Hand-over note, after the visit to the tank inspection contractor

Their crews inspect and touch up the outside of steel storage tanks from ropes and scaffolding. They want a wall-climbing dual-arm inspection robot: one arm sands a patch while the other scans the weld seam. The operator stays on the ground with a headset and needs a view in depth from between the arms, plus a close view at each tool.

- Volume: 50 a year. The first go straight to working crews, whose fitters must be able to change a failed joint on site with hand tools.
- Wall: vertical, any heading, tanks 30 m and more across, plate from 10 mm, weld caps up to 3 mm high.
- Arms: 5 kg each, tool included. Reach at least 550 mm from the shoulder. They must sand the wall 500 mm ahead of the chassis. Tools bolt to ISO 9409-1-50-4-M6.
- Travel: 9 m/min. Staging gates allow 1.2 m of width, arms folded.
- Mass: 91.5 kg with both tools, by their lifting rules.
- Power: 230 V at the tank's foot, 2,000 W aboard, four hours at a stretch.
- Safety: if power fails it stays where it is. It must hold at least twice what would slide it or peel it off. The ground crew must be able to bring it down with the mains dead. It takes their 10 mm fall-arrest rope, and has a stop on the machine and one on the ground.
- Weather: rain, sanding dust, air up to 40 °C.

This is a premium product. They pay for uptime, but tooling still has to earn its keep at this volume.

The maker is an ordinary robot builder with milling, turning, sheet metal, welding, assembly and test. Outside suppliers cover castings, forgings, extrusions, mouldings, rubber, printing, gears, finishing and electronics.

## Design

## What the wall asks

The wall is the machine's floor, and gravity pulls along it. My piece-by-piece estimate is 105 kg with tools, or 113 kg with full payloads: 113 × 9.81 ≈ 1,100 N.

The worst posture has the torso upright and both loaded arms straight off the wall. The mass moment about the wall is then about 42 kg·m. Head down, this lifts the rear support. Head up, it lifts the drive wheels.

## Choices that shape the machine

| Choice | Taken | Why the alternative loses |
|---|---|---|
| Holding on | permanent magnets | Suction for twice the weight at friction 0.5 needs 4,400 N, or 0.088 m² at 50 kPa, sealed over weld caps. It fails with its pump, as electromagnets fail with the power. |
| Chassis | two pivoting pods and a castor | At a slant, four rigid corners leave one off a curved wall. |
| Torso | powered waist, 0 to 90° off the wall | Fixed upright, it sands only 204 mm ahead of the pods' noses. Folded flat, it reaches 560 mm. |
| Arms | seven axes | With six, the elbow can't swing aside while the tool stays on its patch. |
| Energy | 230 V tether | 2 kW for 4 h is 8 kWh, about 44 kg of battery at 180 Wh/kg. |
| Wheel gearing | 100:1 gearbox and belt | Without the belt's 56/22, a 400 W motor at 3,000 rpm gives about 1.27 × 100 × 0.7 = 89 N·m. Climbing alone takes 77. |

## Magnets that clear the welds

Each pod has eight 25 × 90 × 20 mm blocks in a Halbach row on a 10 mm steel yoke. The castor has seven. I estimate 3,700 N under each pod and 2,200 N at the castor.

- **Peeling:** with the castor swung to its shortest wheelbase, 42 × 9.81 / 0.425 = 970 N lifts it. The magnet holds 2.3 times that.
- **Sliding:** (7,400 − 970) × 0.5 = 3,200 N, which is 2.9 times the weight.

The skids stand 8.2 mm off the wall, or 5.2 mm at the pods once the tyres give an estimated 3 mm. Heading round a tank of 15 m radius, the wall bulges 1.3 mm toward the pod skids' rear ends. That leaves 3.9 mm for a 3 mm weld cap.

The magnets can't be switched off. The robot drives on and off the steel over a plastic ramp, which isn't drawn yet.

## Pods that climb and follow the curve

Climbing takes 1,100 × 0.14 / 2 = 77 N·m per pod. The drive is rated 220 N·m, peak 400. At 70°/s the 280 mm wheels run at 10 m/min.

The belt is the weak link. On a 71.3 mm pitch radius, climbing pulls 1.1 kN, but rated torque pulls 3.1 kN and peak 5.6 kN. I estimate that the belt allows 2.7 kN. The driver must therefore be limited to about 190 N·m until the belt maker confirms more.

A magnet's pull puts 1,850 N on each wheel. At the axle's 30 mm step, 43 mm inboard of the wheel's middle, the stress is 32 × 1,850 × 43 / (π × 30³) = 30 MPa. Heading sideways, a quarter of the weight at each tyre, 275 N × 140 mm, adds 15 MPa.

The pods pivot ±10° and the castor rocks ±5°. A 15 m radius needs about 1.5° and 1°. The castor's rocking pin also keeps roll moments out of its swivel bearings.

## Fifteen joints from one pattern

Each joint is a cartridge: strain wave reducer, frameless motor, brake, two encoder rings and driver board. A reducer in its own housing would add a second wall inside 62 to 78 mm links, so the mounting ring serves as its housing.

The loads below put the payload's centre 80 mm past the flange, with the arm straight across gravity.

| Axes | Needed at most, N·m | Rated / peak, N·m |
|---|---|---|
| Waist | 195 | 230 / 450 |
| Shoulder roll, shoulder bend | 52 | 60 / 107 |
| Upper arm roll, elbow | 27 | 30 / 70 |
| Forearm roll, wrist bend, tool roll | 12 | 13 / 30 |

At the shoulder, 200 W at 2,000 rpm is 0.95 N·m, and × 100 × 0.7 gives 67 N·m. The brake holds 1.3 × 100 = 130 N·m. With the arm straight out sideways, the first joint's bearing sees 65 N·m of tilt and takes 115.

A cartridge slides against a shoulder and is held by radial countersunk screws. An O-ring behind the screws keeps water from the brake and board. On the arms, silicone bands cover the screw heads.

Two 8 mm spine plates carry the torso's load, and the shells only cover it. The waist drive turns the right plate. The left plate runs in a bearing.

## Power and cables

The box holds the 48 V supply, safety relay, two contactors in series, computer and fused power board. Its fan and skin carry off 22 W/K, so 255 W warms it 12 K.

All branches at rated load would draw about 67 A, while the supply gives 42 A. The control has to share power between driving, arms and sander.

The torso's seven cables cross the waist side by side under a clamp, then hang in a free bow that lets the torso fold. Each arm's bus runs through the joints' 8 mm bores, with plugs small enough to pass one by one. Camera and tool leads loop outside the arm.

With the mains dead, a battery at the ground console frees the wheel brakes. If the robot heads up or down and no weld cap stops it, the crew then lets it down on its rope.

## How the pieces are made at fifty robots a year

| Pieces | Material | Process, and what it asks |
|---|---|---|
| Arm links | A356 | sand cast, 100 of each kind; 1.5 mm a side left to bore the seats |
| Joint housings, rings, hubs | 6061-T6 | turned, critical seats in one chucking |
| Rotor shafts, axles | 42CrMo4 | turned, seats ground |
| Base, pod, spine and castor plates | 6061-T6 | laser-cut and drilled; seats in pod and spine plates bored, pockets in pod plates milled |
| Cross beam; knuckles, castor fork | 6061-T6; 7075-T6 | milled, the lugs' pin holes reamed in line |
| Covers, panels | 5052-H32 | laser-cut; covers bent or rolled |
| Magnet pans; yokes | 304; S235 | laser-cut; pockets in pod yokes milled; pans bent, welded and potted |
| Torso shells, head | PA12 | powder printed with 3 mm walls, since moulds wouldn't pay |
| Tyres | natural rubber | moulded; 200 a year carry a simple mould |
| Pod trim | ASA | cut from sheet and bevelled |

Motors, reducers, brakes, bearings, belts, castor wheels, cameras, tools and the box's units are bought.

## Building and mending it

Cartridges are built first. The left waist journal is pressed into its bearing on the bench, with the inner ring on an anvil, because later the force would pass through the balls. Frame, pods, torso and arms follow. Each link takes its cartridge on the bench, so its plugs are mated in the open. The magnets go on last, on a stand that isn't steel.

To change an arm joint, the fitter peels off the bands, takes off the cap at a bend joint, removes the screws and opens the arm at that link. The first joint's plug lies inside the torso, so there the back shell comes off too.

## Against the brief

- **Payload, 5 kg an arm:** met at rest down to the elbow. The wrist isn't shown: its 12 of 13 N·m rests on estimated masses, which must be weighed. It has only about 1 N·m to spare, so sanding with a full 5 kg is to be tested.
- **Reach, 550 mm:** met, 610 mm.
- **Sanding 500 mm ahead:** met, 560 mm to the pad's centre, with the torso flat and the arm straight to the wrist.
- **Tool face:** met, with four M6 on a 50 mm circle and a 31.5 mm centring bore.
- **Speed, 9 m/min:** met, 10 m/min.
- **Width, 1.2 m:** met, 1,066 mm, and under 1,140 mm with both pods at their stops.
- **Mass, 91.5 kg:** missed, about 105 kg. The two pods with their magnets make up 47 kg. At least 105 − 91.5 = 13.5 kg must come off, first in the pods' plates, axles and wheels. By my estimate these weigh under 20 kg together, so frame, box and arms must shed some too; what all of them can give without losing stiffness has to be worked out. If that's too little, would the buyer's rules allow lifting it in parts?
- **230 V, 2,000 W, four hours:** energy met by the tether, with shared loads. Full power isn't shown in 40 °C air: the box reaches 52 °C, where many supplies derate. This one's curve must be checked.
- **Holding at twice the load:** 2.9 against sliding and 2.3 against peeling, both estimates to be tested on 10 mm plate, and with the castor on a weld cap, where the wider gap costs pull and may take the second figure below 2. Judged by the pods' narrower gap, 2,200 × 2,200 / (3,700 × 7/8) = 1,500 N is left there, a miss at 1.5 times. The castor's magnet must hang 3 mm lower, 5.2 mm off the wall, which restores 2,200 N on the cap; its wheels then carry up to 3,240 + 970 = 4,200 N and need a higher rating than 200 kg each. With the drive wheels on a horizontal cap, sliding is a miss too: (2 × 2,200 × 8/7 − 970) × 0.5 = 2,000 N, 1.8 times the weight. The pods need longer magnet rows.
- **Curved wall and weld caps:** clearance met on paper; tyre squash to be tested, and so is the climb over a horizontal cap. A 100 mm castor wheel needs up to 0.36 of its load to mount 3 mm. With the lower magnet that's 4,200 × 0.36 = 1,500 N on top of 1,100 N of weight, against 2 × 190 / 0.14 = 2,700 N from the drives. The 100 N left won't cover the tyres' rolling drag, so a stronger belt must free more of the drives' peak.
- **Staying put without power:** the magnets need none, but the wheel brakes' torque isn't specified yet: each must hold 2 × 77 / (100 × 56/22) = 0.6 N·m at its motor. The rope anchor is to be tested, and so is the descent, above all from a sideways heading, where the wheels don't roll downhill. There it would stay stuck, since the tyres grip with about 3,200 N against 1,100 N of weight. A horizontal weld cap can stop it too: with its magnet lowered, the castor needs up to 3,240 × 0.36 = 1,200 N to cross, more than the weight. The console must also feed 230 V up the tether from a battery and inverter, so that the robot can turn and drive down; their size is to be worked out.
- **Two stops, three views:** the close views and the machine's own stop are met. The view in depth serves only with the torso raised: folded flat, the head's camera faces the wall from 130 mm and misses the tools. The camera looks out through fixed holes, so the whole head needs a tilting neck. The stop on the ground belongs to the console, which is still to be designed.
- **Rain, dust, 40 °C:** to be tested. The waist driver board's heat is my main doubt: its path to the housing must be calculated.
- **Joint change on site:** to be tested on the arms; a procedure for the waist must still be written.
- **Price:** not costed.

Cut edges on covers and plates need breaking.

## Too heavy, and not yet safe on every weld and heading

The model that follows still has the higher castor magnet with wheels rated 200 kg each, pod magnets and belts too weak for a cap, a rescue by brake release alone, all 105 kg, a head that can't tilt, and unbroken cut edges. The first three bar its release for any wall; the mass bars it until it's shed or the buyer accepts lifting in parts.

design.py (build123d, millimetres) builds the pieces and their assembly, and ends with product, the parts list, where each made piece names the folder of its shop programs. Its other words: bodies: what moves as one, the first standing still; joins: how the copies of a body hold; joints: a tree, each at 0 in the pose drawn; stops: copies that meet at the end of a range; couples: gears, screws, belts and cables; rolls: how it runs on the floor; cables: drawn only; order: each copy with the way it comes from, and how far; show: about six seconds of the product at work; along: threaded on before the wire is fixed; yearly: how many are made in a year; spec: the ratings, loads, sizes and flows of such a product; drives: what moves each axis; tools: tool points with their payload. Part 1 of 5:

FILE: design.py
"""Wall-climbing dual-arm inspection robot. The steel wall is the floor: x forward, y to the robot's left, z off the wall."""

import math
from bisect import bisect
from collections import defaultdict
from contextlib import contextmanager
from dataclasses import dataclass
from functools import cache
from itertools import accumulate

from build123d import *


# ---------------------------------------------------------------- sizes: shop practice
BREAK = 0.3  # turned edges, and the lead-in of every seat
SLIP = 0.04  # a pilot is this much under its bore
PRESS = 0.03  # interference of a pressed hub
SEAT = 0.01  # interference of a bearing's ring
BOND = 0.06  # glue gap, on the diameter
END_PLAY = 0.1  # of a shaft between its two bearings
COVER_GAP = 0.5  # between a bent cover and its neighbour
DOWEL, DOWEL_LENGTH = 6, 16
DRILL_POINT = 0.3  # height of a drill's point, of its diameter
PITCH = {2.5: 0.45, 3: 0.5, 4: 0.7, 5: 0.8, 6: 1, 8: 1.25, 10: 1.5, 12: 1.75, 16: 1.5}
CLEAR = {2.5: 2.9, 3: 3.4, 4: 4.5, 5: 5.5, 6: 6.6, 8: 9, 10: 11, 12: 13.5}
CAP_HEAD = {2.5: 4.5, 3: 5.5, 4: 7, 5: 8.5, 6: 10, 8: 13, 10: 16}  # ISO 4762
BUTTON_HEAD = {3: 5.7, 4: 7.6, 5: 9.5, 6: 10.5, 8: 14, 10: 17.5}  # ISO 7380
SUNK_HEAD = 2.24  # ISO 10642, of the thread's diameter
COUNTERBORE = {3: 6, 4: 8, 5: 10, 6: 11, 8: 15}
BEARINGS = {6802: (15, 24, 5), 6803: (17, 26, 5), 6805: (25, 37, 7), 6806: (30, 42, 7), 6005: (25, 47, 12), 6007: (35, 62, 14)}


# ---------------------------------------------------------------- sizes: joint cartridges
# A cartridge lies along z. The links part at z = 0, the output looks to +z and the motor lies behind.
@dataclass(frozen=True)
class Size:
    name: str
    skin: float  # the link's outside diameter
    seat: float  # the link's bore
    flange: float  # the reducer's diameter
    length: float  # of the reducer's case, from the output face; the wave generator's hub stands out behind it
    flange_length: float
    nose: float
    case_circle: float
    output: float
    output_circle: float
    output_screw: float
    screws: int  # in each radial row
    case_screws: int
    output_screws: int
    stator: float
    stator_length: float
    rotor: float
    reducer: int  # catalogue size
    ratio: int
    watts: int
    rated: float  # Nm: within the motor's torque x ratio x 0.7, and the reducer's limit of mean torque
    peak: float
    speed: float
    hold: float  # the brake's torque, on the rotor
    brake: float  # its diameter, without the ears
    brake_length: float
    tilt: float  # Nm that the output bearing takes
    grams: tuple  # reducer, motor, brake
    wire: float  # the motor's leads, in PTFE: AWG 26, 22, 20 and 16 from S to W
    lead_hole: float
    sockets: float  # the radius on which the board's sockets stand
    motor_socket: tuple  # along that circle: its pins, and the back of its plug
    bearing: int = 6802  # on the rotor's shaft
    front_bearing: int = 6803  # on the wave generator's hub
    cord: float = 1.5  # of the O-rings in the seats
    case_screw: float = 3
    case_screw_length: float = 25
    radial_screw: float = 2.5
    radial_z: float = 5
    stack_screw: float = 2.5
    stack_screw_length: float = 22
    face: float = 11  # the reducer's output flange stands this far past the seam
    flange_depth: float = 11
    seat_length: float = 8
    cup_height: float = 4.8
    encoder: float = 29  # two-track ring for iC-MU: 32 and 31 pole pairs of 2.56 give 17 bits; 64 and 63 on the 56 ring give 18
    tube: float = 10
    slip: float = SLIP  # of the cartridge in its seat
    row_turn: float = 0.5  # the radial screws begin this far round, in steps

    shaft = property(lambda j: BEARINGS[j.bearing][0])
    bearing_outside = property(lambda j: BEARINGS[j.bearing][1])
    bearing_width = property(lambda j: BEARINGS[j.bearing][2])
    hub = property(lambda j: BEARINGS[j.front_bearing][0])
    front_outside = property(lambda j: BEARINGS[j.front_bearing][1])
    overall = property(lambda j: j.length + j.bearing_width)  # the reducer's length, over that hub
    o_ring = property(lambda j: j.seat - 2 * j.cord)
    sealed = property(lambda j: j.seat - 2 * j.cord * O_RING_SQUEEZE)  # the bore steps down to this, so that the O-ring passes the screws' holes unsqueezed
    cored = property(lambda j: j.sealed - 2 * LINK_STOCK)
    body = property(lambda j: j.seat - 6)  # the motor housing behind its seat
    stack_circle = property(lambda j: (j.body + j.stator) / 2)
    shaft_end = property(lambda j: j.shaft - 1)
    shaft_middle = property(lambda j: j.shaft + 2.5)
    seal = property(lambda j: j.front_outside - 3)
    boss = property(lambda j: j.bearing_outside + 3)  # round the rear bearing, and the brake's two pilots
    front_boss = property(lambda j: min(j.front_outside + 4, j.rotor + 4))
    flexspline = property(lambda j: j.nose - 4)
    pilot = property(lambda j: j.flexspline + 2)
    z_nose = property(lambda j: j.face - 3)
    z_web = property(lambda j: j.face - j.flange_depth)  # behind the reducer's output flange
    z_housing = property(lambda j: j.face - j.length)
    z_ring = property(lambda j: j.z_housing + j.flange_length)
    z_case_screw = property(lambda j: j.z_housing + j.case_screw_length - 2 * j.case_screw)
    z_cam = property(lambda j: j.z_housing + SEAL_WIDTH + 0.5)  # the wave generator's shoulder
    z_shoulder = property(lambda j: j.z_housing - j.seat_length)
    z_bearing = property(lambda j: j.z_housing - j.bearing_width)
    z_stator = property(lambda j: j.z_bearing + 2)  # both bearings reach in under the end turns
    z_tail = property(lambda j: j.z_stator - j.stator_length)
    z_shield = property(lambda j: j.z_tail - TAIL_GAP - SPIGOT)
    z_rear = property(lambda j: j.z_tail + 1.5)
    z_brake = property(lambda j: j.z_rear - j.bearing_width)
    z_cup = property(lambda j: j.z_brake - j.brake_length)
    z_board = property(lambda j: j.z_cup - j.cup_height)
    z_top = property(lambda j: j.z_board - BOARD_THICK)


# The reducers are high-torque cup sets (CSG-2A pattern: 50 x 28.5, 60 x 32.5, 70 x 33.5 and 110 x 44, over the wave generator's hub) without a catalogue housing.
# The gear maker supplies each with a thin crossed roller bearing ahead of its cup, 11 deep and 15 on W, and the mounting ring is its housing:
# the units are 39.5, 43.5, 45 and 61 long. The brakes have the sizes of thin catalogue ones (BXR-LE pattern).
S = Size("S", 62, 56, 55, 34.5, 6, 40, 48, 33, 24, 3, 8, 4, 6, 38, 14, 24, 14, 100, 60, 13, 30, 180, 0.32, 39, 14, 45, (280, 85, 90), 0.9, 3, 19, (7, 0))
M = Size("M", 70, 64, 62, 38.5, 7, 47, 56, 40, 30, 4, 12, 6, 8, 48, 17, 30, 17, 100, 120, 30, 70, 150, 0.62, 48, 14, 75, (420, 150, 130), 1.2, 4, 20, (13, -4))
L = Size("L", 78, 72, 70, 40, 8, 55, 64, 47, 36, 4, 12, 12, 12, 56, 22, 34, 20, 100, 200, 60, 107, 120, 1.3, 56, 14.5, 115, (580, 260, 170), 1.4, 4.5, 21, (14, -3))
W = Size("W", 140, 116, 112, 54, 14, 88, 102, 78, 62, 6, 8, 8, 8, 85, 27, 52, 32, 160, 400, 230, 450, 30, 3.2, 71, 19, 300, (2000, 680, 450), 1.9, 6, 38, (8, -13),
         bearing=6805, front_bearing=6806, cord=2, case_screw=5, case_screw_length=30, radial_screw=5, radial_z=8, stack_screw=4, stack_screw_length=35, face=17, flange_depth=15,
         seat_length=13, cup_height=6.5, encoder=56, tube=18, slip=0.1, row_turn=0)
SEAM = 0.5  # gap between two links; what gets in ends at the output bearing's seal and at the O-rings
O_RING_SQUEEZE, LAND_PLAY, SEAL_LEAD = 0.2, 0.1, 30  # of the cord; of the land beside the groove; degrees
OUTPUT_WEB, HUB_TOP = 4, 11.5
LIP, SPIGOT, REGISTER = 1, 1, 1.5
SEAL_WIDTH, CAM_WIDTH = 3, 7
WINDING_HEAD, WINDING_GAP, TAIL_GAP = 3, 1, 1  # the end turns, and the air round and behind them
CUP_FLOOR, BOARD_SCREW = 1, 2.5
ENCODER_GAP, ENCODER_THICK = 1.3, 2  # a ring faces each side of the board, 0.4 over its sensor
TUBE_BUSH, BUSH_OVER, TUBE_PLAY = 8, 0.08, 0.05  # pressed in, the bush's bore is 0.04 over the size; anodised, the tube is 0.03 under it
DISC_FACE, BRAKE_SEAT = 2.1, 4.5  # the brake's hub is tight over this length only, 3 clear of that bush
BOARD_THICK = 1.6
LEAD_BUSH_WALL, BRAKE_WIRE = 0.25, 0.7  # AWG 28
LEAD_ANGLE, MOTOR_ANGLE, BRAKE_ANGLE, BUS_OUT_ANGLE, BUS_IN_ANGLE = 112, 150, 64, 42, 20  # round a board
BRAKE_SOCKET = (-2.5, 4.5)  # its pins, and the back of its plug
PEG, PEG_SPAN, PEG_AHEAD = 1.7, 5, 7.18  # the motor socket's two pegs on M and L: Nano-Fit 105313
BUS, CAN_PAIR = 2.2, 1.6  # ETFE singles, laced flat and 6 wide: AWG 14 a pole, and a twisted pair
TRUNK = 7  # round cable: 2.5 mm2 a pole, and a CAN pair
TRUNK_PLUG_SIZE = (24, 21, 8)
# Each pole of a tail has a plug of its own. They are staggered, and pass the 8 bore of tube and bush one by one, beside the other wires.
BUS_PLUGS = {"Bus plug": (18, 5), "CAN plug": (12, 4)}  # mated pairs: length and diameter
PLUG_SPOTS = (("Bus plug", 0, -7.3), ("Bus plug", 0, -13), ("CAN plug", 8, -2.1))
BUSH_FLANGE, BUSH_PLAY = 1, 0.2  # of the bush in which the bus leaves a joint
RADIAL_RECESS = 0.25
BAND_WIDTH, BAND_THICK = 6, 0.8

# ---------------------------------------------------------------- sizes: arms
ARM_SIZES = (L, L, M, M, S, S, S)
ARM_STEPS = (104, 155, 101, 128, 82, 118)  # from each joint to the next
ARM_RANGES = (178, 130, 178, 135, 178, 128, 180)
ARM_POSE = {"right": (90, 56, 5, 29, 153, -50, 75), "left": (94, -77, -4, -99, 57, -114, 100)}
BEND_SEAM = {L: 24, M: 22, S: 19}  # a bend joint's seam, beside the arm's centre line
BARREL_END = {L: -68, M: -63, S: -59}
DISC_TOP = {L: 48, M: 45, S: 42}
LINK_WALL, BARREL_FLOOR = 4, 3
LINK_STOCK = 1.5  # a side, between a cast bore and its seat
LINK_EDGE = 7
LINK_WAIST = 0.63  # a neck's width, of its barrel's
COLLAR, COLLAR_SHADOW = 12, 20
SLEEVE = {M: 76, S: 68}  # full round length behind a roll joint's seam
CAP_INSET, CAP_THICK, CAP_SCREW = 8, 3, 2.5
CAP_HOLLOW = 1.2  # over the plugs
CAP_SCREW_ANGLES = (60, 180, 300)
GASKET, GASKET_SEATED = 0.5, 0.4  # under each cap
DISC_RIM = 11
CABLE_HOLE = 11
NECK_DUCT, NECK_DUCT_SLOPE = (16, 7), 30  # the bus's way from under a cap into the link's neck
FLANGE_LENGTH, FLANGE_SCREW = 26, 17.5
FLANGE_GROOVE = (S.skin - 1, 21, 22)  # its floor's diameter, from, to
PAYLOAD = 5  # kg at each flange
TOOL_CIRCLE, TOOL_CENTRE, TOOL_SCREW = 50, 31.5, 6  # ISO 9409-1-50-4-M6
ADAPTER_SIDE, ADAPTER_THICK, ADAPTER_SPIGOT, ADAPTER_HOLES = 72, 12, 7, 58
BRACKET_THICK, BRACKET_WIDTH, BRACKET_BEND, BRACKET_ARM, CAMERA_LEAN = 3, 32, 100, 38, 25
SANDER_LENGTH, PAD, PAD_HOLES, PAD_HOLE_CIRCLE, SCANNER_LENGTH = 60, 125, 8, 90, 62

# ---------------------------------------------------------------- sizes: torso and head
# The torso's x runs up the spine from the shoulder line, and its z out of the back.
WAIST_AT = (-25, 0, 245)
LEAN = 25  # off the wall
SPINE = 270  # from the waist to the shoulder line
SHOULDER = 195  # from the middle to the first joint's seam
SHELL_WALL, SHELL_GAP = 3, 0.6
TORSO_ROWS = [(u, -y, y, front, back, n, 0) for u, y, front, back, n in (
    (-SPINE, 110, -80, 78, 3.5), (-200, 124, -85, 83, 3.5), (-120, 146, -88, 87, 3.3), (-50, 174, -90, 89, 2.9), (0, 180, -88, 86, 2.6),
    (40, 168, -78, 75, 2.4), (72, 134, -65, 62, 2.3), (92, 88, -55, 53, 2.2), (102, 52, -49, 49, 2))]
YOKE_EDGE = [(62, -190), (50, -154), (22, -118), (4, -62), (0, 0), (4, 62), (22, 118), (50, 154), (62, 190)]
PANEL_WIDTH, PANEL_TOP, PANEL_BACK = 176, -66, (80, 91)  # the flat panel on the back
WINDOW_WIDTH, WINDOW_TOP = 144, -162
SHOULDER_BOSS, SHOULDER_BOSS_END, SHOULDER_LIP, SHOULDER_BLEND = 96, 184, 4, (8, 30)
SHELL_SCREWS, SEAM_SCREW, YOKE_SCREW = (-225, -78, -10), (-91, 148), (29, 138)  # into the spine plates, the chest shell and the yoke
SHELL_FOOT, YOKE_LUG = 8, 41
BLADE_SEAM, BLADE_GROOVE, RELIEF = [(-10, 88), (-12, 120), (-30, 143), (-62, 141), (-75, 116), (-77, 92)], 1.6, 1.2
CAMERA_HOLE, CHEST_HOLE = (-72, 118), 12  # where the wrist's cables leave the chest
SLACK_AT, SLACK_RADIUS, SLACK_DEPTHS = (-40, 75), 52, (-112, -128)  # the folded left arm's spare cable hangs in a coil
CAMERA_LOOPS = {"right": [((290, -340, 195), (0.5, -1, 0.1)), ((495, -470, 425), (0.7, 0, 0.8))], "left": [((190, 230, 260), (0.6, 0.8, 0)), ((290, 280, 280), (1, 0, 0.2))]}
HEAD_ROWS = [(u, -y, y, face, back, n, (face + back) / 2) for u, y, face, back, n in (
    (75, 40, -40, 40, 2), (106, 40, -41, 40, 2), (128, 50, -74, 41, 2.1), (166, 68, -106, 47, 2.2), (228, 88, -123, 80, 2.35), (295, 96, -128, 98, 2.5), (418, 95, -122, 98, 2.5))]
CROWN = 100
HOOD_EDGE = [(450, 42), (410, 0), (365, -42), (316, -82), (274, -90), (243, -68), (236, -25), (240, 32), (222, 80), (202, 114)]
EAR_AT, EAR, EAR_LEAN, EAR_WIDTH = (308, -14), (44, 28), 62, 11
HEAD_POSTS, POST_TOP = [(250, y) for y in (-36, 36)], 68
EYE_AT, EYE_SPAN, EYE_HOLE, EYE_SHELF, EYE_PLATE_THICK = 272, 50, 13, -84, 3  # the stereo camera
EYE_SCREWS, EYE_BOSSES = [(EYE_AT, y) for y in (-22.5, 22.5)], [(EYE_AT, y) for y in (-54, 54)]
SPINE_INSIDE, SPINE_THICK, SPINE_HALF, SPINE_TOP = 76, 8, 50, 62
YOKE_BEAM_DEPTH, YOKE_BEAM_THICK = 60, 10
NECK_WELL, NECK_SCREWS, NECK_FOOT = 84, 36, 12
SOCKET_FLANGE, SOCKET_CIRCLE, SOCKET_THICK = 106, 92, 8
SPINE_PILOT = 40
SPINE_SPACER_AT, SPINE_WINDOWS = -63, (-192, -102)  # the harness is tied to this spacer
HIP_SCREW_CIRCLE, HIP_SCREW_ANGLES = 86, (135, 225)
CHEEK_INSIDE, CHEEK_THICK, CHEEK_CIRCLE = 56, 12, 128
CHEEK_BOLTS = (-172, -150, -128)
WAIST_HUB, WAIST_HUB_BORE, WAIST_HOLE = 90, 17, 11
# The torso's cables lie side by side over the waist's housing, and bend there as a ribbon does. From right to left, with their diameters
HARNESS = {"scanner": 5, "right camera": 4, "right arm": TRUNK, "head": 4, "left arm": TRUNK, "left camera": 4, "sander": 5.5}
LANE_PITCH, LANE_SCREWS = 9, (-38, 38)
LANES = {name: LANE_PITCH * (k - len(HARNESS) // 2) for k, name in enumerate(HARNESS)}
CLAMP_ANGLE, CLAMP, CLAMP_GRIP = 80, (10, 16, 88), 0.3  # over the housing: height, width, length; it squeezes each jacket this much
HARNESS_BOW = (120, -40)  # the free bow's deepest point, up the spine from the waist and out of the back
TIE_ANGLES = (60, 120, 240, 300)  # the screws of a shoulder socket that go on into tie rods

# ---------------------------------------------------------------- sizes: box and frame
BOX_REAR, BOX_FRONT, BOX_FLOOR, BOX_TOP, BOX_HALF, BOX_CORNER = -592, -112, 195, 355, 170, 34
BOX_MIDDLE, BOX_LENGTH, BOX_HEIGHT = (BOX_REAR + BOX_FRONT) / 2, BOX_FRONT - BOX_REAR, BOX_TOP - BOX_FLOOR
BASE_THICK, BOX_SHEET = 8, 2
BASE_Z = BOX_FLOOR - BASE_THICK
FRAME_THICK, FRAME_WIDTH, FRAME_BEVEL, FRAME_LEDGE = 20, 30, 17, 10
COVER_HALF = BOX_HALF - FRAME_THICK - COVER_GAP
NOTCH_HALF, NOTCH_TOP = 71, 308  # for the cheeks, and the cables between them
ENTRY_Z, ENTRY, ENTRY_SLOT = 299, (88, 24, 12), (64, 14)  # the harness leaves the box by a split frame; its plugs pass the slot
SPONGE, SQUEEZE = 6, 1.6  # the box's seals, of closed-cell EPDM
BULKHEAD_HALF, BULKHEAD_TOP, BULKHEAD_FOOT, BULKHEAD_SCREWS = 84, 320, 22, (-30, 14)
BEAM_X, BEAM_SIDE = -235, 50
BEAM_Z = BOX_FLOOR + BEAM_SIDE / 2
BEAM_BOLTS = (-140, -20, 20, 140)
PIVOT_Y, PIVOT_RANGE, PIVOT_PIN, PIVOT_BUSH, TONGUE = 247, 10, 16, 20, 28
KNUCKLE_WIDTH, KNUCKLE_FLANGE, KNUCKLE_THICK, KNUCKLE_NECK, KNUCKLE_BOLTS = 56, 84, 16, 36, (36, 66)
HANDLE_X, HANDLE_Z, HANDLE_ROD, HANDLE_CHAMFER, HANDLE_STRAIGHT, HANDLE_BEND, HANDLE_TURN, HANDLE_END = -623, 274, 20, 1, 140, 45, 50, 32
HANDLE_Y, HANDLE_BRACKET_THICK, HANDLE_HORN, HANDLE_BOLTS = 80, 15, 32, (-578, -556)
GLAND_AT = (-330, 235)
CASTOR_X, CASTOR_TRAIL, CASTOR_WHEEL, CASTOR_WIDTH = -460, 35, 100, 31
CASTOR_LEG, BRIDGE_Z, BRIDGE_THICK = 10, 94, 12
SWIVEL_FLANGE, SWIVEL_CIRCLE, SWIVEL_BODY, SWIVEL_BOTTOM = 100, 84, 62, 150
ROLL_Z, ROLL_RANGE, ROLL_EYE, KINGPIN_HEAD = 130, 5, 16, 40  # the bogie rocks on a pin like the pods', so no roll moment reaches the swivel
FORK_WIDTH, FORK_SCREWS = 44, (44, 28)
# Bought units on the base plate: length, width and height, then the middle and the turn of each.
UNITS = {
    "Power supply": ((295, 41, 127), (-420, -120, 0)), "Converter": ((100, 46, 30), (-178, 0, 90)), "Contactor": ((60, 44, 70), (-476, -72, 0), (-412, -72, 0)),
    "Safety relay": ((80, 23, 100), (-536, 112, 90)), "Computer": ((130, 55, 110), (-335, 115, 0)), "Network switch": ((90, 30, 80), (-164, 101, 0)),
    "Braking resistor": ((80, 40, 20), (-164, -110, 0)), "Inertial sensor": ((44, 40, 20), (-178, 139, 0))}
EARTH_AT, BONDING_AT, SUPPLY_BOND_AT, LUG_THICK = (-527, -26), (-527, -46), (-527, -66), 0.8  # the tether's earth, the star point of the covers' wires, and the supply's
SUPPLY_EARTH = (-115, 40)  # the earth thread in the supply's side
PANEL_EARTH, FRAME_EARTH, COVER_EARTH = (-185, 30), (70, 140), (-30, 215)  # each spot is masked from the paint
POWER_BOARD_AT, POWER_BOARD, POWER_BOARD_HOLES, STANDOFF = (-335, 35), (120, 80), (110, 70), 10
POWER_PLUGS = {"plus": (-52, 0), "minus": (-52, 18), "right pod": (-20, -30), "left pod": (-20, 30), "waist": (42, -26), "right arm": (42, -13), "left arm": (42, 0),
               "sander": (42, 13), "resistor": (42, 28), "computer": (12, 34), "stop": (12, -35), "precharge": (-52, -17)}
FEED, FEED_SPAN = 6, 7  # the 48 V feed: a single of 10 mm2 for each pole, side by side
FUSES = {"right pod": 15, "left pod": 15, "waist": 15, "right arm": 25, "left arm": 25, "sander": 10}  # A
# The fan drives 15 l/s through two mats at about 100 Pa: with the skin, 22 W/K, or 12 K at the box's 255 W.
FAN_AT, FAN, FAN_HOLES, FAN_THICK, AIR_HOLE = (-465, 111), 92, 82.5, 38, 88
TETHER_AT, TETHER_HOLE, TETHER_SCREWS = (-562, 0), 24, 40
STOP_AT, STOP_CASE, STOP_SCREWS, STOP_HOLE = (-570, 130), (40, 40, 44), 28, 8  # under the rear edge, its mushroom standing out behind the box
ANCHOR_AT, ANCHOR_BLOCK, ANCHOR_BOLTS, ANCHOR_DROP = (-560, 50), (60, 44, 36), (32, 27), 19
ANCHOR_RING, ANCHOR_WIRE, ANCHOR_EYE = 21, 12, 33
VENT_AT, FILTER, FILTER_HOLES, FILTER_THICK = (-320, -52), 116, 106, 20  # the air's outlet, and the hood under each opening

# ---------------------------------------------------------------- sizes: drive pods
# A pod's plates are drawn in (a, h): a along its sloping top, h square to it, from the axle.
WHEEL, WHEEL_WIDTH, WHEEL_INSIDE = 280, 65, 74
POD_Y, POD_TILT = 394, 15
POD_REAR, POD_FRONT, POD_TOP, POD_SKIRT, POD_CORNER, POD_SHEET = -306, 138, 86, -10, 28, 1.5
POD_MIDDLE = (POD_REAR + POD_FRONT) / 2
POD_INSIDE, POD_PLATE = 48, 10
POD_OUTSIDE = POD_INSIDE + POD_PLATE
TAIL_FRONT, TAIL_BOTTOM, TAIL_TOP, GUARD_SHEET = -220, -165, -50, 2
BELLY_FRONT, BELLY_SCREWS, POD_FOOT, NOSE_TOP, NOSE_SCREWS = -133, (-200, -150), 95, -12, (16, 48)
GUARD_SCREWS = [-24 - 31 * k for k in range(5)]
GUARD_TOP_SCREWS = (-26.5, 0, 26.5)
GUARD_STRIP = (66, 24, 3)  # behind them
POD_GLAND = (-30, -120)
TRIM_THICK, TRIM_WIDTH, TRIM_BEVEL = 12, 20, 11
POD_SPACERS = [(100, 45), (98, -48), (-120, -8), (-76, -92)]
SPACER = 16
# Pockets in the plates' inner faces; the plates stay solid round the knuckle and under the gearmotor and its driver
POCKET_DEPTH, POCKET_CORNER = 7, 6.5
POD_POCKETS = [[(-292, -157), (-228, -157), (-228, -42), (-292, -42)], [(-94, -78), (-46, -78), (-46, -2), (-103, -2), (-126, -44)], [(-38, -88), (56, -63), (56, -45), (-38, -45)],
               [(46, -35), (116, -35), (123, -12), (123, 32), (46, 32)], [(-34, 45), (19, 45), (19, 78), (-34, 78)], [(33, 45), (87, 40), (87, 78), (33, 78)]]
BELT_PLATE_POCKETS = [[(-137, 6), (-46, 6), (-46, 78), (-137, 78)], [(-186, 42), (-145, 42), (-145, 78), (-186, 78)]]
POST_AT, POST, POST_SPIGOT, JACK_Z, JACK_LENGTH = (-156, 20), 30, 16, 4, 65  # carries the belt's jack screw
GEARBOX_AT, GEARBOX_SCREWS, GEARBOX_LUG = (-239.1, 22), (106, 44), 8  # 240.1 from the axle, as the 800 belt asks
BELT_TRAVEL, FOOT_BAR = 4, (13, 60, 3)  # the gearmotor slides this far each way, under a bar on each foot
WHEEL_DRIVER_AT, WHEEL_DRIVER = (-89, 52), (100, 56, 26)
BELT_PITCH, BELT_WIDTH, BELT_BACK, BELT_Y, PULLEY_WIDTH, SMALL_TEETH, LARGE_TEETH = 8, 21, 2.5, -28, 23, 22, 56  # 8MGT-800-21
AXLE_END, AXLE_SEAT, AXLE_COLLAR, AXLE_HALF, BEARING_Y, SHIM = 30, 35, 42, 125, 50, 0.5
HOUSING_PILOT, HOUSING_FLANGE, HOUSING_CIRCLE = 70, 96, 84
HUB_FACE, HUB_FLANGE, HUB_PILOT, HUB_CIRCLE, HUB_THICK = 122, 74, 40, 56, 14
RIM, RIM_WALL, RIM_WEB, RIM_HOLES, RIM_HOLE, RIM_HOLE_CIRCLE = 236, 4, 8, 5, 62, 138
RIM_BOSS, RIM_BOSS_THICK, RIM_SMALL_HOLE = 74, 10, 6.6
TREAD_BLOCKS, TREAD_DEPTH, TYRE_SHOULDER = 32, 4, 6
YOKE_LENGTH, YOKE_WIDTH, YOKE_THICK, YOKE_TOP, YOKE_BOLTS, YOKE_END_BOLTS = 220, 95, 10, 40, (-70, 0, 70), 60
# Halbach rows on plate of 10 or more pull 3.7 kN under a pod, whose tyres give by 3 mm, and 2.2 kN at the castor: with a friction of 0.5, three times the weight.
# The robot is never lifted against them: it drives on and off the steel over a plastic ramp, which opens the gap by degrees.
MAGNET, MAGNET_STEP, MAGNET_COVER, POD_MAGNETS, CASTOR_MAGNETS = (25, 90, 20), 25.2, 1, 8, 7
SKID_THICK, SKID_PROUD, SKID_RAMP, SKID_ANGLE = 2, 0.5, 9, 25  # a step up to 9 high meets the skids' ramps, and they bear on the yoke
YOKE_POCKET, YOKE_POCKET_DEPTH = (48, 75), 5  # between a pod yoke's rows of screws
EYE_BLOCK, EYE_OUT, EYE_LOCK = 44, 30, 30


# ---------------------------------------------------------------- features that all pieces use
@dataclass(frozen=True)
class Drilled:
    """A hole as the shop needs it. Its place has z pointing out of the metal; depth is that of the full diameter."""
    place: Location
    d: float
    depth: float
    tap: float = 0
    thread: float = 0
    sink: float = 0
    counterbore: tuple = ()
    ream: bool = False
    through: bool = False


def half_section(points):
    """A face through (diameter, z) points, to be revolved about z."""
    return Face(Wire.make_polygon([(d / 2, 0, z) for d, z in points]))


def broken(points, size=BREAK):
    """A closed (diameter, z) outline, drawn counter-clockwise, with its square outside corners chamfered."""
    out = []
    for a, b, c in zip(points[-1:] + points[:-1], points, points[1:] + points[:1]):
        u, v = Vector((b[0] - a[0]) / 2, b[1] - a[1]), Vector((c[0] - b[0]) / 2, c[1] - b[1])
        if b[0] and min(u.length, v.length) > 2.2 * size and u.normalized().cross(v.normalized()).Z > 0.99:
            u, v = u.normalized() * size, v.normalized() * size
            out += [(b[0] - 2 * u.X, b[1] - u.Y), (b[0] + 2 * v.X, b[1] + v.Y)]
        else:
            out.append(b)
    return out


def steps(*row):
    """z, diameter, z, diameter, ..., z with z rising, as (diameter, z) points."""
    return [(row[k], row[k + way]) for k in range(1, len(row), 2) for way in (-1, 1)]


def turned(part, outside, inside=None, edge=BREAK):
    """The section of a round piece between its outside and its bore, both listed with z rising."""
    inside = inside or [(0, outside[0][1]), (0, outside[-1][1])]
    part.section = broken(outside + inside[::-1], edge) if edge else outside + inside[::-1]
    return half_section(part.section)


def drill(part, places, d, depth, **more):
    """Cuts one hole at each place, and notes it for the shop."""
    holes = [Drilled(place, d, depth, **more) for place in places]
    h = holes[0]
    wide = h.tap or d
    mouth = [(h.sink + 1, 0.5), (wide, (wide - h.sink) / 2)] if h.sink else [(h.counterbore[0], 0.5), (h.counterbore[0], -h.counterbore[1]), (wide, -h.counterbore[1])] if h.counterbore else [(wide, 0.5)]
    foot = [(wide, -depth - 0.01), (0, -depth - 0.01)] if h.through else [*([(wide, -h.thread), (d, -h.thread)] if h.tap else []), (d, -depth), (0, -depth - DRILL_POINT * d)]
    tool = Solid.revolve(half_section([(0, 0.5), *mouth, *foot]), 360, Axis.Z)
    add([place * tool for place in places], mode=Mode.SUBTRACT)
    part.holes = getattr(part, "holes", []) + holes


def clearance(part, places, screw, depth, sunk=False, counterbore=0, recess=0.1):
    drill(part, places, CLEAR[screw], depth, through=True, sink=(SUNK_HEAD * screw + 2 * recess) * sunk, counterbore=(COUNTERBORE[screw], counterbore) if counterbore else ())


def tapped(part, places, screw, thread, through=False):
    core = round(screw - PITCH[screw], 2)
    drill(part, places, core, thread if through else thread + 2.5 * PITCH[screw], tap=screw, thread=thread, through=through)


def finished(part):
    """The builder's solid, with what the shop needs to know of it."""
    solid = part.part
    solid.holes, solid.section = getattr(part, "holes", []), getattr(part, "section", None)
    return solid


FLIP = Rot(180, 0, 0)
ALONG_X = Rot(0, 90, 0)
ALONG_Y = Rot(-90, 0, 0)
UPRIGHT = Rot(90, 0, 0)  # a flat piece's y comes to point up, and its z to the robot's right


def around(circle, count, z=0, start=0, down=False):
    """Places on a bolt circle, looking up or down."""
    return [Rot(0, 0, start + 360 * k / count) * Pos(circle / 2, 0, z) * (FLIP if down else Location()) for k in range(count)]


def radial(diameter, count, z, start=0):
    """Places on a cylinder, looking outward."""
    return [Rot(0, 0, start + 360 * k / count) * Pos(diameter / 2, 0, z) * Rot(0, 90, 0) for k in range(count)]


def facing(way, points):
    """Places at the points, looking along +X, -X, +Y, -Y, +Z or -Z."""
    turn = {"+X": (0, 90, 0), "-X": (0, -90, 0), "+Y": (-90, 0, 0), "-Y": (90, 0, 0), "+Z": (0, 0, 0), "-Z": (180, 0, 0)}[way]
    return [Pos(*p) * Rot(*turn) for p in points]


def grid(x, y, z=0, x0=0, y0=0):
    """The corners of a rectangle x by y."""
    return [(x0 + a * x / 2, y0 + b * y / 2, z) for a in (-1, 1) for b in (-1, 1)]


BOTTOM = (Align.CENTER, Align.CENTER, Align.MIN)
TOP = (Align.CENTER, Align.CENTER, Align.MAX)


def ring(outside, inside, z0, z1, edge=0):
    with BuildPart() as p:
        revolve(turned(p, steps(z0, outside, z1), steps(z0, inside, z1), edge), Axis.Z)
    return finished(p)


def rounded_outline(points):
    """A face through (x, y) or (x, y, corner radius) points."""
    with BuildSketch() as s:
        Polygon(*[p[:2] for p in points], align=None)
        for x, y, *radius in points:
            if radius:
                fillet(s.vertices().sort_by_distance((x, y, 0))[0], radius[0])
    face = s.sketch.face()
    return face if face.normal_at().Z > 0 else -face


def pocket_face(corners):
    return rounded_outline([(*corner, POCKET_CORNER) for corner in corners])


def folded(path, thickness, radius):
    """The section, in XZ, of a sheet whose outside follows the path and whose bends all turn left."""
    ways = [(Vector(*b) - Vector(*a)).normalized() for a, b in zip(path, path[1:])]
    normals = [Vector(-w.Y, w.X) for w in ways]
    shifts = [normals[0], *((a + b) / (1 + a.dot(b)) for a, b in zip(normals, normals[1:])), normals[-1]]
    inside = [tuple(Vector(*p) + s * thickness)[:2] for p, s in zip(path, shifts)]
    return Plane.XZ * rounded_outline([path[0], *((*p, radius + thickness) for p in path[1:-1]), path[-1], inside[-1], *((*p, radius) for p in inside[-2:0:-1]), inside[0]])


def arch(length, top, corner, inset=0, bottom=0):
    """The outline of a cover's side: square at the bottom, rounded at the top."""
    x, radius = length / 2 - inset, max(corner - inset, 6)
    return [(-x, bottom), (x, bottom), (x, top - inset, radius), (-x, top - inset, radius)]


def bevelled_arch(length, top, corner, bottom, thickness, bevel):
    """The outlines at the foot and the head of an arch's bevel."""
    return [Pos(0, 0, z) * rounded_outline(arch(length, top, corner, inset, bottom)) for z, inset in ((thickness - bevel, 0), (thickness, bevel))]


# ---------------------------------------------------------------- standard parts
@cache
def make_screw(standard, d, length):
    """The origin lies in the face that bears on the work, or in the top of a countersunk head."""
    tip = [(0, -length), (d - PITCH.get(d, 1), -length), (d, PITCH.get(d, 1) / 2 - length)]
    if standard == "ISO4762":
        head, top = [(d, 0), (CAP_HEAD[d], 0), (CAP_HEAD[d], 0.9 * d), (CAP_HEAD[d] - 0.2 * d, d)], d
    elif standard == "ISO7380":
        top = 0.55 * d
        head = [(d, 0), (BUTTON_HEAD[d], 0), (BUTTON_HEAD[d], 0.15 * top), (0.9 * BUTTON_HEAD[d], 0.42 * top), (0.8 * d, top)]
    elif standard == "ISO10642":
        head, top = [(d, (1 - SUNK_HEAD) * d / 2), (SUNK_HEAD * d, 0)], 0
    else:
        tip, top = [(0, -length), (0.2 * d, -length), (d, 0.8 * d - length)], 0.8 * d
        head = [(d, 0), (1.9 * d, 0), (1.9 * d, 0.6 * top), (1.25 * d, top)]
    with BuildPart() as p:
        revolve(half_section([*tip, *head, (0, top)]), Axis.Z)
        with BuildSketch(Plane.XY.offset(top)):
            RegularPolygon(d * (0.4 if standard == "ISO4762" else 0.3), 6, major_radius=False)
        extrude(amount=-0.4 * d, mode=Mode.SUBTRACT)
    return p.part


@cache
def make_bearing_ring(number, outer):
    bore, outside, width = BEARINGS[number]
    race = bore + 0.32 * (outside - bore)
    return ring(outside, race + 0.2, 0, width, BREAK) if outer else ring(race, bore, 0, width, BREAK)


@cache
def make_nut(d, flats, height):
    with BuildPart() as p:
        with BuildSketch():
            RegularPolygon(flats / 2, 6, major_radius=False)
            Circle(d / 2, mode=Mode.SUBTRACT)
        extrude(amount=height)
    return p.part


@cache
def make_washer(outside, inside, thickness):
    return ring(outside, inside, 0, thickness)


@cache
def make_key(width, height, length):
    """DIN 6885 A, lying along z with its back at x = 0."""
    with BuildPart() as p:
        with BuildSketch(Plane.YZ):
            SlotOverall(length, width, rotation=90)
        extrude(amount=height)
    return p.part


@cache
def make_gland():
    with BuildPart() as p:
        revolve(half_section([(9, -8), (16, -8), (16, 0), (19, 0), (19, 3.5), (15, 3.5), (15, 5.5), (20, 5.5), (20, 20), (15, 25), (9, 25)]), Axis.Z)
        with BuildSketch():
            RegularPolygon(9.55, 6, major_radius=False)
            Circle(6, mode=Mode.SUBTRACT)
        extrude(amount=3.5)
    return p.part


@cache
def make_insert():
    return ring(5, 4, -8, 0)


@cache
def make_dowel():
    with BuildPart() as p:
        revolve(turned(p, steps(0, DOWEL, DOWEL_LENGTH), edge=0.6), Axis.Z)
    return p.part


@cache
def make_earth_lug():
    with BuildPart() as p:
        with BuildSketch():
            Circle(5)
            Rectangle(17, 5, align=(Align.MIN, Align.CENTER))
            Circle(2.65, mode=Mode.SUBTRACT)
        extrude(amount=LUG_THICK)
        with Locations(*facing("+X", [(9, 0, 2.6)])):
            Cylinder(2.4, 9, align=BOTTOM)
    return p.part


# ---------------------------------------------------------------- joint cartridge
def case_places(j, z, down=False):
    return around(j.case_circle, j.case_screws, z, (j.row_turn + 0.5) * 360 / j.screws, down)


def output_places(j, z):
    return around(j.output_circle, j.output_screws, z, 180 / j.output_screws)


def stack_places(j, z):
    """The screws that hold cup, brake and end shield to the housing."""
    return around(j.stack_circle, 3, z, down=True)


def board_screw_places(j, z):
    return around(j.stack_circle, 3, z, 90, down=True)


def radial_places(j, diameter, side, barrel=False):
    """The row of screws behind (-1) or ahead of (1) the seam; a barrel has none where its collar would bar the tool."""
    row = radial(diameter, j.screws, side * (j.radial_z + SEAM / 2), j.row_turn * 360 / j.screws)
    return [place for k, place in enumerate(row) if not barrel or abs((k + j.row_turn) * 360 / j.screws - 180) > COLLAR_SHADOW]


def seat_floor(j, side):
    """The shoulder on which a cartridge (side -1) or an output hub (side 1) stops."""
    return HUB_TOP if side > 0 else j.z_shoulder


def o_ring_groove(j, side):
    """Its floor's diameter, from, to. It lies next to that shoulder, past the radial screws."""
    return j.o_ring, *sorted(seat_floor(j, side) - side * round(k * j.cord, 1) for k in (0.8, 2.15))


def land_end(j, side):
    """Where the O-ring's land steps up to the seat."""
    return seat_floor(j, side) - side * 3 * j.cord


def seat_bore(j, side):
    """A seat's (diameter, z) points, with z rising."""
    floor, lead = seat_floor(j, side), (j.seat - j.sealed) / 2 / math.tan(math.radians(SEAL_LEAD))
    edge = floor - side * 2.5 * j.cord
    return [(j.seat, SEAM * (side > 0)), (j.seat, edge - side * lead), (j.sealed, edge), (j.sealed, floor)][::side]


def cut_groove(diameter, z0, z1):
    add(ring(diameter + 10, diameter, z0, z1), mode=Mode.SUBTRACT)


@cache
def make_o_ring(inside, cord):
    with BuildPart() as p:
        Torus((inside + cord) / 2, cord / 2)
    return p.part


@cache
def make_reducer_case(j):
    """Circular spline and the outer ring of the crossed roller bearing."""
    with BuildPart() as p:
        revolve(turned(p, steps(j.z_housing, j.flange, j.z_ring, j.nose - SLIP, j.z_nose),
                       steps(j.z_housing, j.pilot, j.z_housing + REGISTER + 0.3, j.flexspline + 0.4, j.z_web + 1.5, j.output + 0.4, j.z_nose)), Axis.Z)
        clearance(p, case_places(j, j.z_ring), j.case_screw, j.flange_length)
    return finished(p)


@cache
def make_reducer_output(j):
    """Output flange and flexspline cup."""
    z0 = j.z_housing + REGISTER + 0.5
    with BuildPart() as p:
        revolve(turned(p, steps(z0, j.flexspline, j.z_web + 1, j.output - SLIP, j.face), steps(z0, j.flexspline - 1.6, j.z_web, j.tube + 0.4, j.face - 8, j.tube + 3, j.face)), Axis.Z)
        drill(p, output_places(j, j.face), j.output_screw, j.flange_depth, tap=j.output_screw, thread=j.flange_depth, through=True)
    return finished(p)


@cache
def make_wave_generator(j):
    """Its hub runs in the seal and the front bearing, and grips the shaft under the cam only."""
    z0, z1 = j.z_housing + REGISTER + 0.5, j.z_cam + CAM_WIDTH
    with BuildPart() as p:
        revolve(turned(p, steps(j.z_bearing, j.hub + SEAT, j.z_cam, j.seal + 4, z0, j.flexspline - 2, z1), steps(j.z_bearing, j.shaft_end + 0.1, j.z_cam, j.shaft_end, z1)), Axis.Z)
    return p.part


@cache
def make_mounting_ring(j):
    """Clamps the reducer to the motor housing, and takes the link's radial screws."""
    with BuildPart() as p:
        revolve(turned(p, steps(j.z_ring, j.seat - j.slip, -SEAM), steps(j.z_ring, j.nose, -SEAM)), Axis.Z)
        clearance(p, case_places(j, -SEAM), j.case_screw, -SEAM - j.z_ring, counterbore=-SEAM - j.z_case_screw)
        tapped(p, radial_places(j, j.seat, -1), j.radial_screw, (j.seat - j.nose) / 2 + 0.3, through=True)
    return finished(p)


@cache
def make_motor_housing(j):
    """The stator's stack stops on a shoulder; its end turns lie free in a groove round the bearing's boss."""
    room, stack = j.stator - 2, j.z_shield - j.z_board - scallop(j)[3]
    with BuildPart() as p:
        revolve(turned(p, steps(j.z_shield, j.body, j.z_shoulder, j.sealed - LAND_PLAY, land_end(j, -1), j.seat - j.slip, j.z_housing, j.pilot - SLIP, j.z_housing + REGISTER, j.seal + 3, j.z_housing + SEAL_WIDTH),
                       steps(j.z_shield, j.stator, j.z_stator - WINDING_HEAD, room, j.z_bearing, j.front_outside - SEAT, j.z_housing, j.seal, j.z_housing + SEAL_WIDTH)), Axis.Z)
        cut_groove(*o_ring_groove(j, -1))
        with BuildSketch(Plane.XY.offset(j.z_bearing)):
            Circle(room / 2)
            Circle(j.front_boss / 2, mode=Mode.SUBTRACT)
        extrude(amount=j.z_stator + WINDING_GAP - j.z_bearing, mode=Mode.SUBTRACT)
        tapped(p, case_places(j, j.z_housing), j.case_screw, 2.3 * j.case_screw)
        tapped(p, stack_places(j, j.z_shield), j.stack_screw, j.stack_screw_length - stack + 1.3)
    return finished(p)


@cache
def make_shaft_seal(j):
    with BuildPart() as p:
        z = j.z_housing  # the seal's lip presses on the wave generator's hub, and is drawn just clear of it
        revolve(half_section([(j.seal, z + 0.3), (j.seal, z + SEAL_WIDTH), (j.hub + 1, z + SEAL_WIDTH), (j.hub + 0.06, z + 1), (j.hub + 2, z + 1), (j.seal - 2, z + 2), (j.seal - 2, z + 0.3)]), Axis.Z)
    return p.part


@cache
def make_stator(j):
    """The lamination stack, with the winding heads at its ends."""
    z0, z1, head = j.z_tail + WINDING_HEAD, j.z_stator - WINDING_HEAD, j.stator - 2 - 2 * WINDING_GAP
    with BuildPart() as p:
        revolve(turned(p, steps(j.z_tail, head, z0, j.stator - BOND, z1, head, j.z_stator), steps(j.z_tail, j.rotor + 5, z0, j.rotor + 0.8, z1, j.rotor + 5, j.z_stator)), Axis.Z)
    return p.part


@cache
def make_rotor(j):
    return ring(j.rotor, j.shaft_middle, j.z_tail + 2.5, j.z_stator - WINDING_HEAD, BREAK)


@cache
def make_rotor_shaft(j):
    """Hollow, with ground seats for the rear bearing, the wave generator and the brake's hub, and a bore for the cable tube's bush."""
    z0, z1 = j.z_board + ENCODER_GAP, j.z_cam + CAM_WIDTH
    relief = steps(z0, j.shaft_end - BOND, j.z_brake - DISC_FACE - BRAKE_SEAT - 0.5)  # over the bush, and for the bonded encoder ring; a taper leads on to the brake's seat
    with BuildPart() as p:
        revolve(turned(p, relief + steps(j.z_brake - DISC_FACE - BRAKE_SEAT, j.shaft_end + PRESS, j.z_brake - DISC_FACE, j.shaft + SEAT, j.z_rear, j.shaft_middle - BOND, j.z_stator - WINDING_HEAD,
                                         j.hub + 2.5, j.z_bearing, j.shaft_end + PRESS, z1),
                       steps(z0, j.tube + 2, z0 + TUBE_BUSH, j.tube + 1, z1)), Axis.Z)
    return finished(p)


@cache
def make_tube_bush(tube):
    """Steadies the cable tube next to its encoder ring."""
    return ring(tube + 2 + PRESS, tube + BUSH_OVER, 0, TUBE_BUSH, BREAK)


@cache
def make_end_shield(j):
    z0, z1 = j.z_brake - LIP, j.z_shield + SPIGOT
    with BuildPart() as p:
        revolve(turned(p, steps(z0, j.boss - SLIP, j.z_brake, j.body, j.z_shield, j.stator - SLIP, z1, j.boss, j.z_rear),
                       steps(z0, j.bearing_outside - 3, j.z_brake - END_PLAY, j.bearing_outside - SEAT, j.z_rear)), Axis.Z)
        clearance(p, stack_places(j, j.z_brake), j.stack_screw, z1 - j.z_brake)
        drill(p, lead_places(j, j.z_brake), j.lead_hole, z1 - j.z_brake, through=True)
    return finished(p)


def lead_places(j, z):
    """The way of the motor's and the brake's leads to the board."""
    return around(j.stator - j.lead_hole - 1.5, 1, z, LEAD_ANGLE, down=True)


@cache
def make_lead_bush(j):
    """Guards the leads from the holes' edges and from the encoder ring, and clocks brake, cup and board."""
    return ring(j.lead_hole + PRESS, j.lead_hole - 2 * LEAD_BUSH_WALL, j.z_top, j.z_shield + SPIGOT)

@cache
def make_brake_body(j):
    """Pressure plate, then armature, springs and coil; a register in each face, and three ears for the stack's screws."""
    z, register = j.z_brake, LIP + 0.1
    with BuildPart() as p:
        revolve(turned(p, steps(j.z_cup, j.brake, z), steps(j.z_cup, j.boss, j.z_cup + register, j.shaft + 5, z - 3.6, j.brake - 12, z - 1.8, j.shaft + 5, z - register, j.boss, z)), Axis.Z)
        with BuildSketch(Plane.XY.offset(j.z_cup)):
            with PolarLocations((j.brake + j.stack_circle) / 4, 3):
                SlotCenterToCenter((j.stack_circle - j.brake) / 2, 2.2 * j.stack_screw)
        extrude(amount=j.brake_length)
        clearance(p, stack_places(j, j.z_cup), j.stack_screw, j.brake_length)
        drill(p, lead_places(j, j.z_cup), j.lead_hole, j.brake_length, through=True)
    return p.part


@cache
def make_brake_disc(j):
    z = j.z_brake
    with BuildPart() as p:
        revolve(turned(p, steps(j.z_cup + 0.5, j.shaft + 4, z - 3.3, j.brake - 13, z - DISC_FACE), steps(j.z_cup + 0.5, j.shaft_end, z - DISC_FACE)), Axis.Z)
    return p.part


def scallop(j):
    """Start, size, width and depth of the arc that is cut from the cup's rim between two feet."""
    clear = round(math.degrees(3.6 * j.stack_screw / (j.stack_circle / 2)))
    return 90 + clear, 120 - 2 * clear, 4 * j.stack_screw, j.stack_screw + 0.5


@cache
def make_shield_cup(j):
    """Keeps the brake's field from the encoders. Its rim takes the heads of the stack's screws, and its three feet carry the board."""
    start, size, width, depth = scallop(j)
    with BuildPart() as p:
        revolve(turned(p, steps(j.z_board, j.body, j.z_cup, j.boss - SLIP, j.z_cup + LIP), steps(j.z_board, j.stack_circle - 2.4 * j.stack_screw, j.z_cup - CUP_FLOOR, j.shaft + 5, j.z_cup + LIP)), Axis.Z)
        with BuildSketch(Plane.XY.offset(j.z_board)):
            with PolarLocations(0, 3):
                SlotArc(Edge.make_circle(j.stack_circle / 2, start_angle=start, end_angle=start + size), width)
        extrude(amount=depth, mode=Mode.SUBTRACT)
        clearance(p, stack_places(j, j.z_board + depth), j.stack_screw, j.cup_height - depth)
        tapped(p, board_screw_places(j, j.z_board), BOARD_SCREW, j.cup_height, through=True)
        drill(p, lead_places(j, j.z_cup - CUP_FLOOR), j.lead_hole, CUP_FLOOR, through=True)
    return finished(p)


@cache
def make_motor_encoder(j):
    z0, z1 = j.z_board + ENCODER_GAP, j.z_cup + 0.5
    with BuildPart() as p:
        revolve(turned(p, steps(z0, j.encoder, z0 + ENCODER_THICK, j.shaft + 3, z1), steps(z0, j.shaft_end, z1)), Axis.Z)
    return p.part


@cache
def make_output_encoder(j):
    z = j.z_top - ENCODER_GAP
    return ring(j.encoder, j.tube, z - ENCODER_THICK, z, BREAK)


@cache
def make_cable_tube(j):
    """Turns with the output: it guards the cable from the rotor, and brings the output's angle through the board."""
    z0, z1 = j.z_top - ENCODER_GAP - ENCODER_THICK, j.face - BUSH_FLANGE - BUSH_PLAY
    with BuildPart() as p:
        revolve(turned(p, steps(z0, j.tube - TUBE_PLAY, j.face - 8, j.tube + 3 - BOND, z1), steps(z0, j.tube - 2, z1)), Axis.Z)
    return finished(p)


@cache
def make_cable_bush():
    """Lines the hole by which the bus leaves an arm's joint; its flange is caught between the cable tube and the next link."""
    z0, z1 = S.face - BUSH_FLANGE - BUSH_PLAY, S.face + OUTPUT_WEB + 1
    with BuildPart() as p:
        revolve(turned(p, steps(z0, S.tube + 3 - BUSH_PLAY, z0 + BUSH_FLANGE, CABLE_HOLE - BUSH_PLAY, z1), steps(z0, S.tube - 2, z1)), Axis.Z)
    return finished(p)


@cache
def make_trunk_plug():
    """A keyed plug in its socket, along x."""
    with BuildPart() as p:
        Box(*TRUNK_PLUG_SIZE)
        chamfer(p.edges().filter_by(Axis.X).group_by(Axis.Y)[0], 0.3 * TRUNK_PLUG_SIZE[2])
    return p.part


@cache
def make_bus_plug(name):
    """A round plug in its socket, along x."""
    length, diameter = BUS_PLUGS[name]
    with BuildPart() as p:
        Cylinder(diameter / 2, length, rotation=(0, 90, 0))
        chamfer(p.edges().filter_by(GeomType.CIRCLE), 0.8)
    return p.part


def plug_place(j):
    """Where the bus from a joint meets the next joint's tail: over the output's screws, at the mouth of the next link or under its cap."""
    return Pos(0, 0, j.face + OUTPUT_WEB + j.output_screw + BUS_PLUGS["Bus plug"][1] / 2 + 0.2)


def board_place(j):
    return Pos(0, 0, j.z_board) * FLIP


def socket_place(j, angle):
    """On the board's outer side; x points outward, and y along the circle of its sockets."""
    return Rot(0, 0, angle) * Pos(j.sockets, 0, j.z_top)


def board_holes(j):
    """(x, y, diameter) on the board: the tube, the leads, the three screws."""
    spots = [(Location(), j.tube + 1), *((s, j.lead_hole + 0.3) for s in lead_places(j, 0)), *((s, BOARD_SCREW + 0.2) for s in board_screw_places(j, 0))]
    return [(s.position.X, -s.position.Y, d) for s, d in spots]


@cache
def make_driver_board(j):
    with BuildPart() as p:
        with BuildSketch():
            Circle(j.body / 2)
            for x, y, d in board_holes(j):
                with Locations((x, y)):
                    Circle(d / 2, mode=Mode.SUBTRACT)
            if j in (M, L):
                with Locations(*[Rot(0, 0, -MOTOR_ANGLE) * Pos(j.sockets + side * PEG_SPAN / 2, PEG_AHEAD - j.motor_socket[0]) for side in (-1, 1)]):
                    Circle(PEG / 2, mode=Mode.SUBTRACT)
        extrude(amount=BOARD_THICK)
    return p.part


@cache
def make_output_hub(j):
    """Lets a roll joint's next link be screwed on from the side."""
    web = j.face + OUTPUT_WEB
    with BuildPart() as p:
        revolve(turned(p, steps(SEAM, j.seat - SLIP, land_end(j, 1), j.sealed - LAND_PLAY, HUB_TOP) + [(j.nose + 2 * SEAM, HUB_TOP), (j.output + 2, web)],
                       steps(SEAM, j.nose + 2 * SEAM, j.z_nose + SEAM, j.output, j.face, CABLE_HOLE, web)), Axis.Z)
        cut_groove(*o_ring_groove(j, 1))
        clearance(p, output_places(j, web), j.output_screw, OUTPUT_WEB)
        tapped(p, radial_places(j, j.seat, 1), j.radial_screw, (j.seat - j.nose) / 2, through=True)
    return finished(p)


@cache
def make_band(j):
    """Silicone, stretched over a row of radial screws."""
    return ring(j.skin + 2 * BAND_THICK, j.skin - 0.04, -BAND_WIDTH / 2, BAND_WIDTH / 2)  # drawn and cut as it sits


# ---------------------------------------------------------------- arm links
# A link lies along x, and its bend joint along y; the mould parts at z = 0.
def ease(t):
    t = min(max(t, 0), 1)
    return t * t * (3 - 2 * t)


def neck(outline, x0, x1, wall=0, count=13):
    """The faces for a loft through the ellipses outline(x) = (y from, y to, half height); with wall, for the room inside it."""
    faces, ball = [], [Vector(wall, 0).rotate(Axis.Z, angle) for angle in range(5, 180, 5)]
    for k in range(count):
        x = x0 + (x1 - x0) * k / (count - 1)
        near = [(outline(x + v.X), v.Y) for v in ball] if 0 < k < count - 1 else [(outline(x), math.ceil(wall))]
        low, high, half = (way * min(way * skin[i] - inset for skin, inset in near) for i, way in enumerate((-1, 1, 1)))
        faces.append(Face(Wire.make_ellipse(half, min((high - low) / 2, half), Plane((x, (low + high) / 2, 0), (0, 0, 1), (1, 0, 0)))))
    return faces


def barrel_outline(roll, bend, reach):
    """From the round collar, the neck leans over to the far end of the barrel."""
    r, waist, run = roll.skin / 2, LINK_WAIST * bend.skin / 2, reach - bend.skin / 2 - COLLAR

    def outline(x):
        t = (x - COLLAR) / run
        half = r + (waist - r) * ease(t / 0.52) + 4 * ease((t - 0.8) / 0.8)
        low = -r + (BARREL_END[bend] + 2 + r) * ease(t / 1.25) ** 1.5
        return low, min(r + (BARREL_END[bend] + 2 * waist - r) * ease(t / 1.05), low + 2 * half), half
    return outline


def sleeve_outline(bend, roll, reach):
    """From the flat neck at the disc, the link swells round the barrel to the round sleeve."""
    r, waist, x0 = roll.skin / 2, LINK_WAIST * bend.skin / 2, bend.skin / 2 - 1

    def outline(x):
        t = (x - x0) / (reach - SLEEVE[roll] - x0)
        half = waist + (r - waist) * ease(t) + 7 * ease((x0 + 6 - x) / 30)
        high = DISC_TOP[bend] - 1.5 + (r + 1.5 - DISC_TOP[bend]) * ease(t)
        return max(BEND_SEAM[bend] + 1.5 + (-r - 1.5 - BEND_SEAM[bend]) * ease(t), high - 2 * half), high, half
    return outline


def rounded_end(diameter, z0, z1, edge):
    """The section of a cylinder from z0 to its rounded end at z1."""
    r, way = diameter / 2, math.copysign(1, z1 - z0)
    with BuildSketch(Plane.XZ) as s:
        Polygon((0, z0), (r, z0), (r, z1), (0, z1), align=None)
        fillet(s.vertices().group_by(Axis.X)[-1].sort_by(Axis.Y)[-1 if way > 0 else 0], edge)
    return s.sketch.face()


def tube_along(place, diameter, z0, z1):
    return place * Solid.make_cylinder(diameter / 2, z1 - z0, Plane((0, 0, z0)))


def bend_place(bend, x=0):
    return Pos(x, BEND_SEAM[bend], 0) * ALONG_Y


@cache
def barrel_skin(roll, bend, reach):
    with BuildPart() as p:
        loft(neck(barrel_outline(roll, bend, reach), COLLAR, reach))
        add(tube_along(ALONG_X, roll.skin, SEAM, COLLAR))
        add(bend_place(bend, reach) * Solid.revolve(rounded_end(bend.skin, 0, BARREL_END[bend] - BEND_SEAM[bend], LINK_EDGE), 360, Axis.Z))
    return p.part


@cache
def barrel_room(roll, bend, reach):
    with BuildPart() as p:
        loft(neck(barrel_outline(roll, bend, reach), COLLAR, reach - 6, LINK_WALL + 0.6))
        add(tube_along(ALONG_X, roll.cored, -1, COLLAR + 0.01))
        add(bend_place(bend, reach) * Solid.revolve(rounded_end(bend.cored, 1, BARREL_END[bend] - BEND_SEAM[bend] + BARREL_FLOOR, 3), 360, Axis.Z))
    return p.part


def cut_seat(part, j, place, side, barrel=False):
    """The bore of a cartridge (side -1) or an output hub (side 1), with its lead-in and its row of radial screws."""
    (_, mouth), *bore = seat_bore(j, side)[::side]
    section = half_section([(0, mouth - side), (j.seat + 1, mouth - side), (j.seat + 1, mouth), (j.seat, mouth + side * 0.5), *bore, (0, seat_floor(j, side))])
    add(place * Solid.revolve(section, 360, Axis.Z), mode=Mode.SUBTRACT)
    clearance(part, [place * spot for spot in radial_places(j, j.skin, side, barrel)], j.radial_screw, (j.skin - j.seat) / 2 + 0.3, sunk=True, recess=RADIAL_RECESS)


@cache
def barrel_link(roll, bend, reach):
    """Screwed to a roll joint's hub; its barrel holds the next bend joint."""
    with BuildPart() as p:
        add(barrel_skin(roll, bend, reach))
        add(barrel_room(roll, bend, reach), mode=Mode.SUBTRACT)
        cut_seat(p, roll, ALONG_X, 1)
        cut_seat(p, bend, bend_place(bend, reach), -1, barrel=True)
    return finished(p)


def disc_height(bend):
    return DISC_TOP[bend] - BEND_SEAM[bend]


@cache
def sleeve_skin(bend, roll, reach):
    with BuildPart() as p:
        loft(neck(sleeve_outline(bend, roll, reach), 8, reach - SLEEVE[roll], count=17))
        add(tube_along(ALONG_X, roll.skin, reach - SLEEVE[roll], reach))
        add(bend_place(bend) * Solid.revolve(rounded_end(bend.skin, SEAM, disc_height(bend), CAP_INSET / 2 - 0.5), 360, Axis.Z))
    return p.part


def neck_duct_place(bend):
    """Where the duct leaves the recess; its z runs down into the neck."""
    return bend_place(bend) * Pos(bend.skin / 2 - DISC_RIM, 0, bend.face + OUTPUT_WEB + 1.3) * Rot(0, 90 + NECK_DUCT_SLOPE, 0)


@cache
def sleeve_room(bend, roll, reach):
    with BuildPart() as p:
        loft(neck(sleeve_outline(bend, roll, reach), 10, reach - SLEEVE[roll], LINK_WALL + 0.6, count=17))
        add(tube_along(bend_place(bend), bend.nose + 2 * LINK_WALL, 0, disc_height(bend)), mode=Mode.SUBTRACT)
        with BuildSketch(Plane(neck_duct_place(bend))):
            SlotOverall(*NECK_DUCT, rotation=90)
        extrude(amount=DISC_RIM, both=True)
        add(tube_along(ALONG_X, roll.cored, reach - SLEEVE[roll] - 0.01, reach + 1))
        add(tube_along(bend_place(bend), bend.skin - 2 * DISC_RIM - 2 * LINK_STOCK, bend.face + OUTPUT_WEB + LINK_STOCK, disc_height(bend) + 1))
    return p.part


def cap_places(bend, z):
    return [Rot(0, 0, a) * Pos(bend.skin / 2 - CAP_INSET, 0, z) for a in CAP_SCREW_ANGLES]
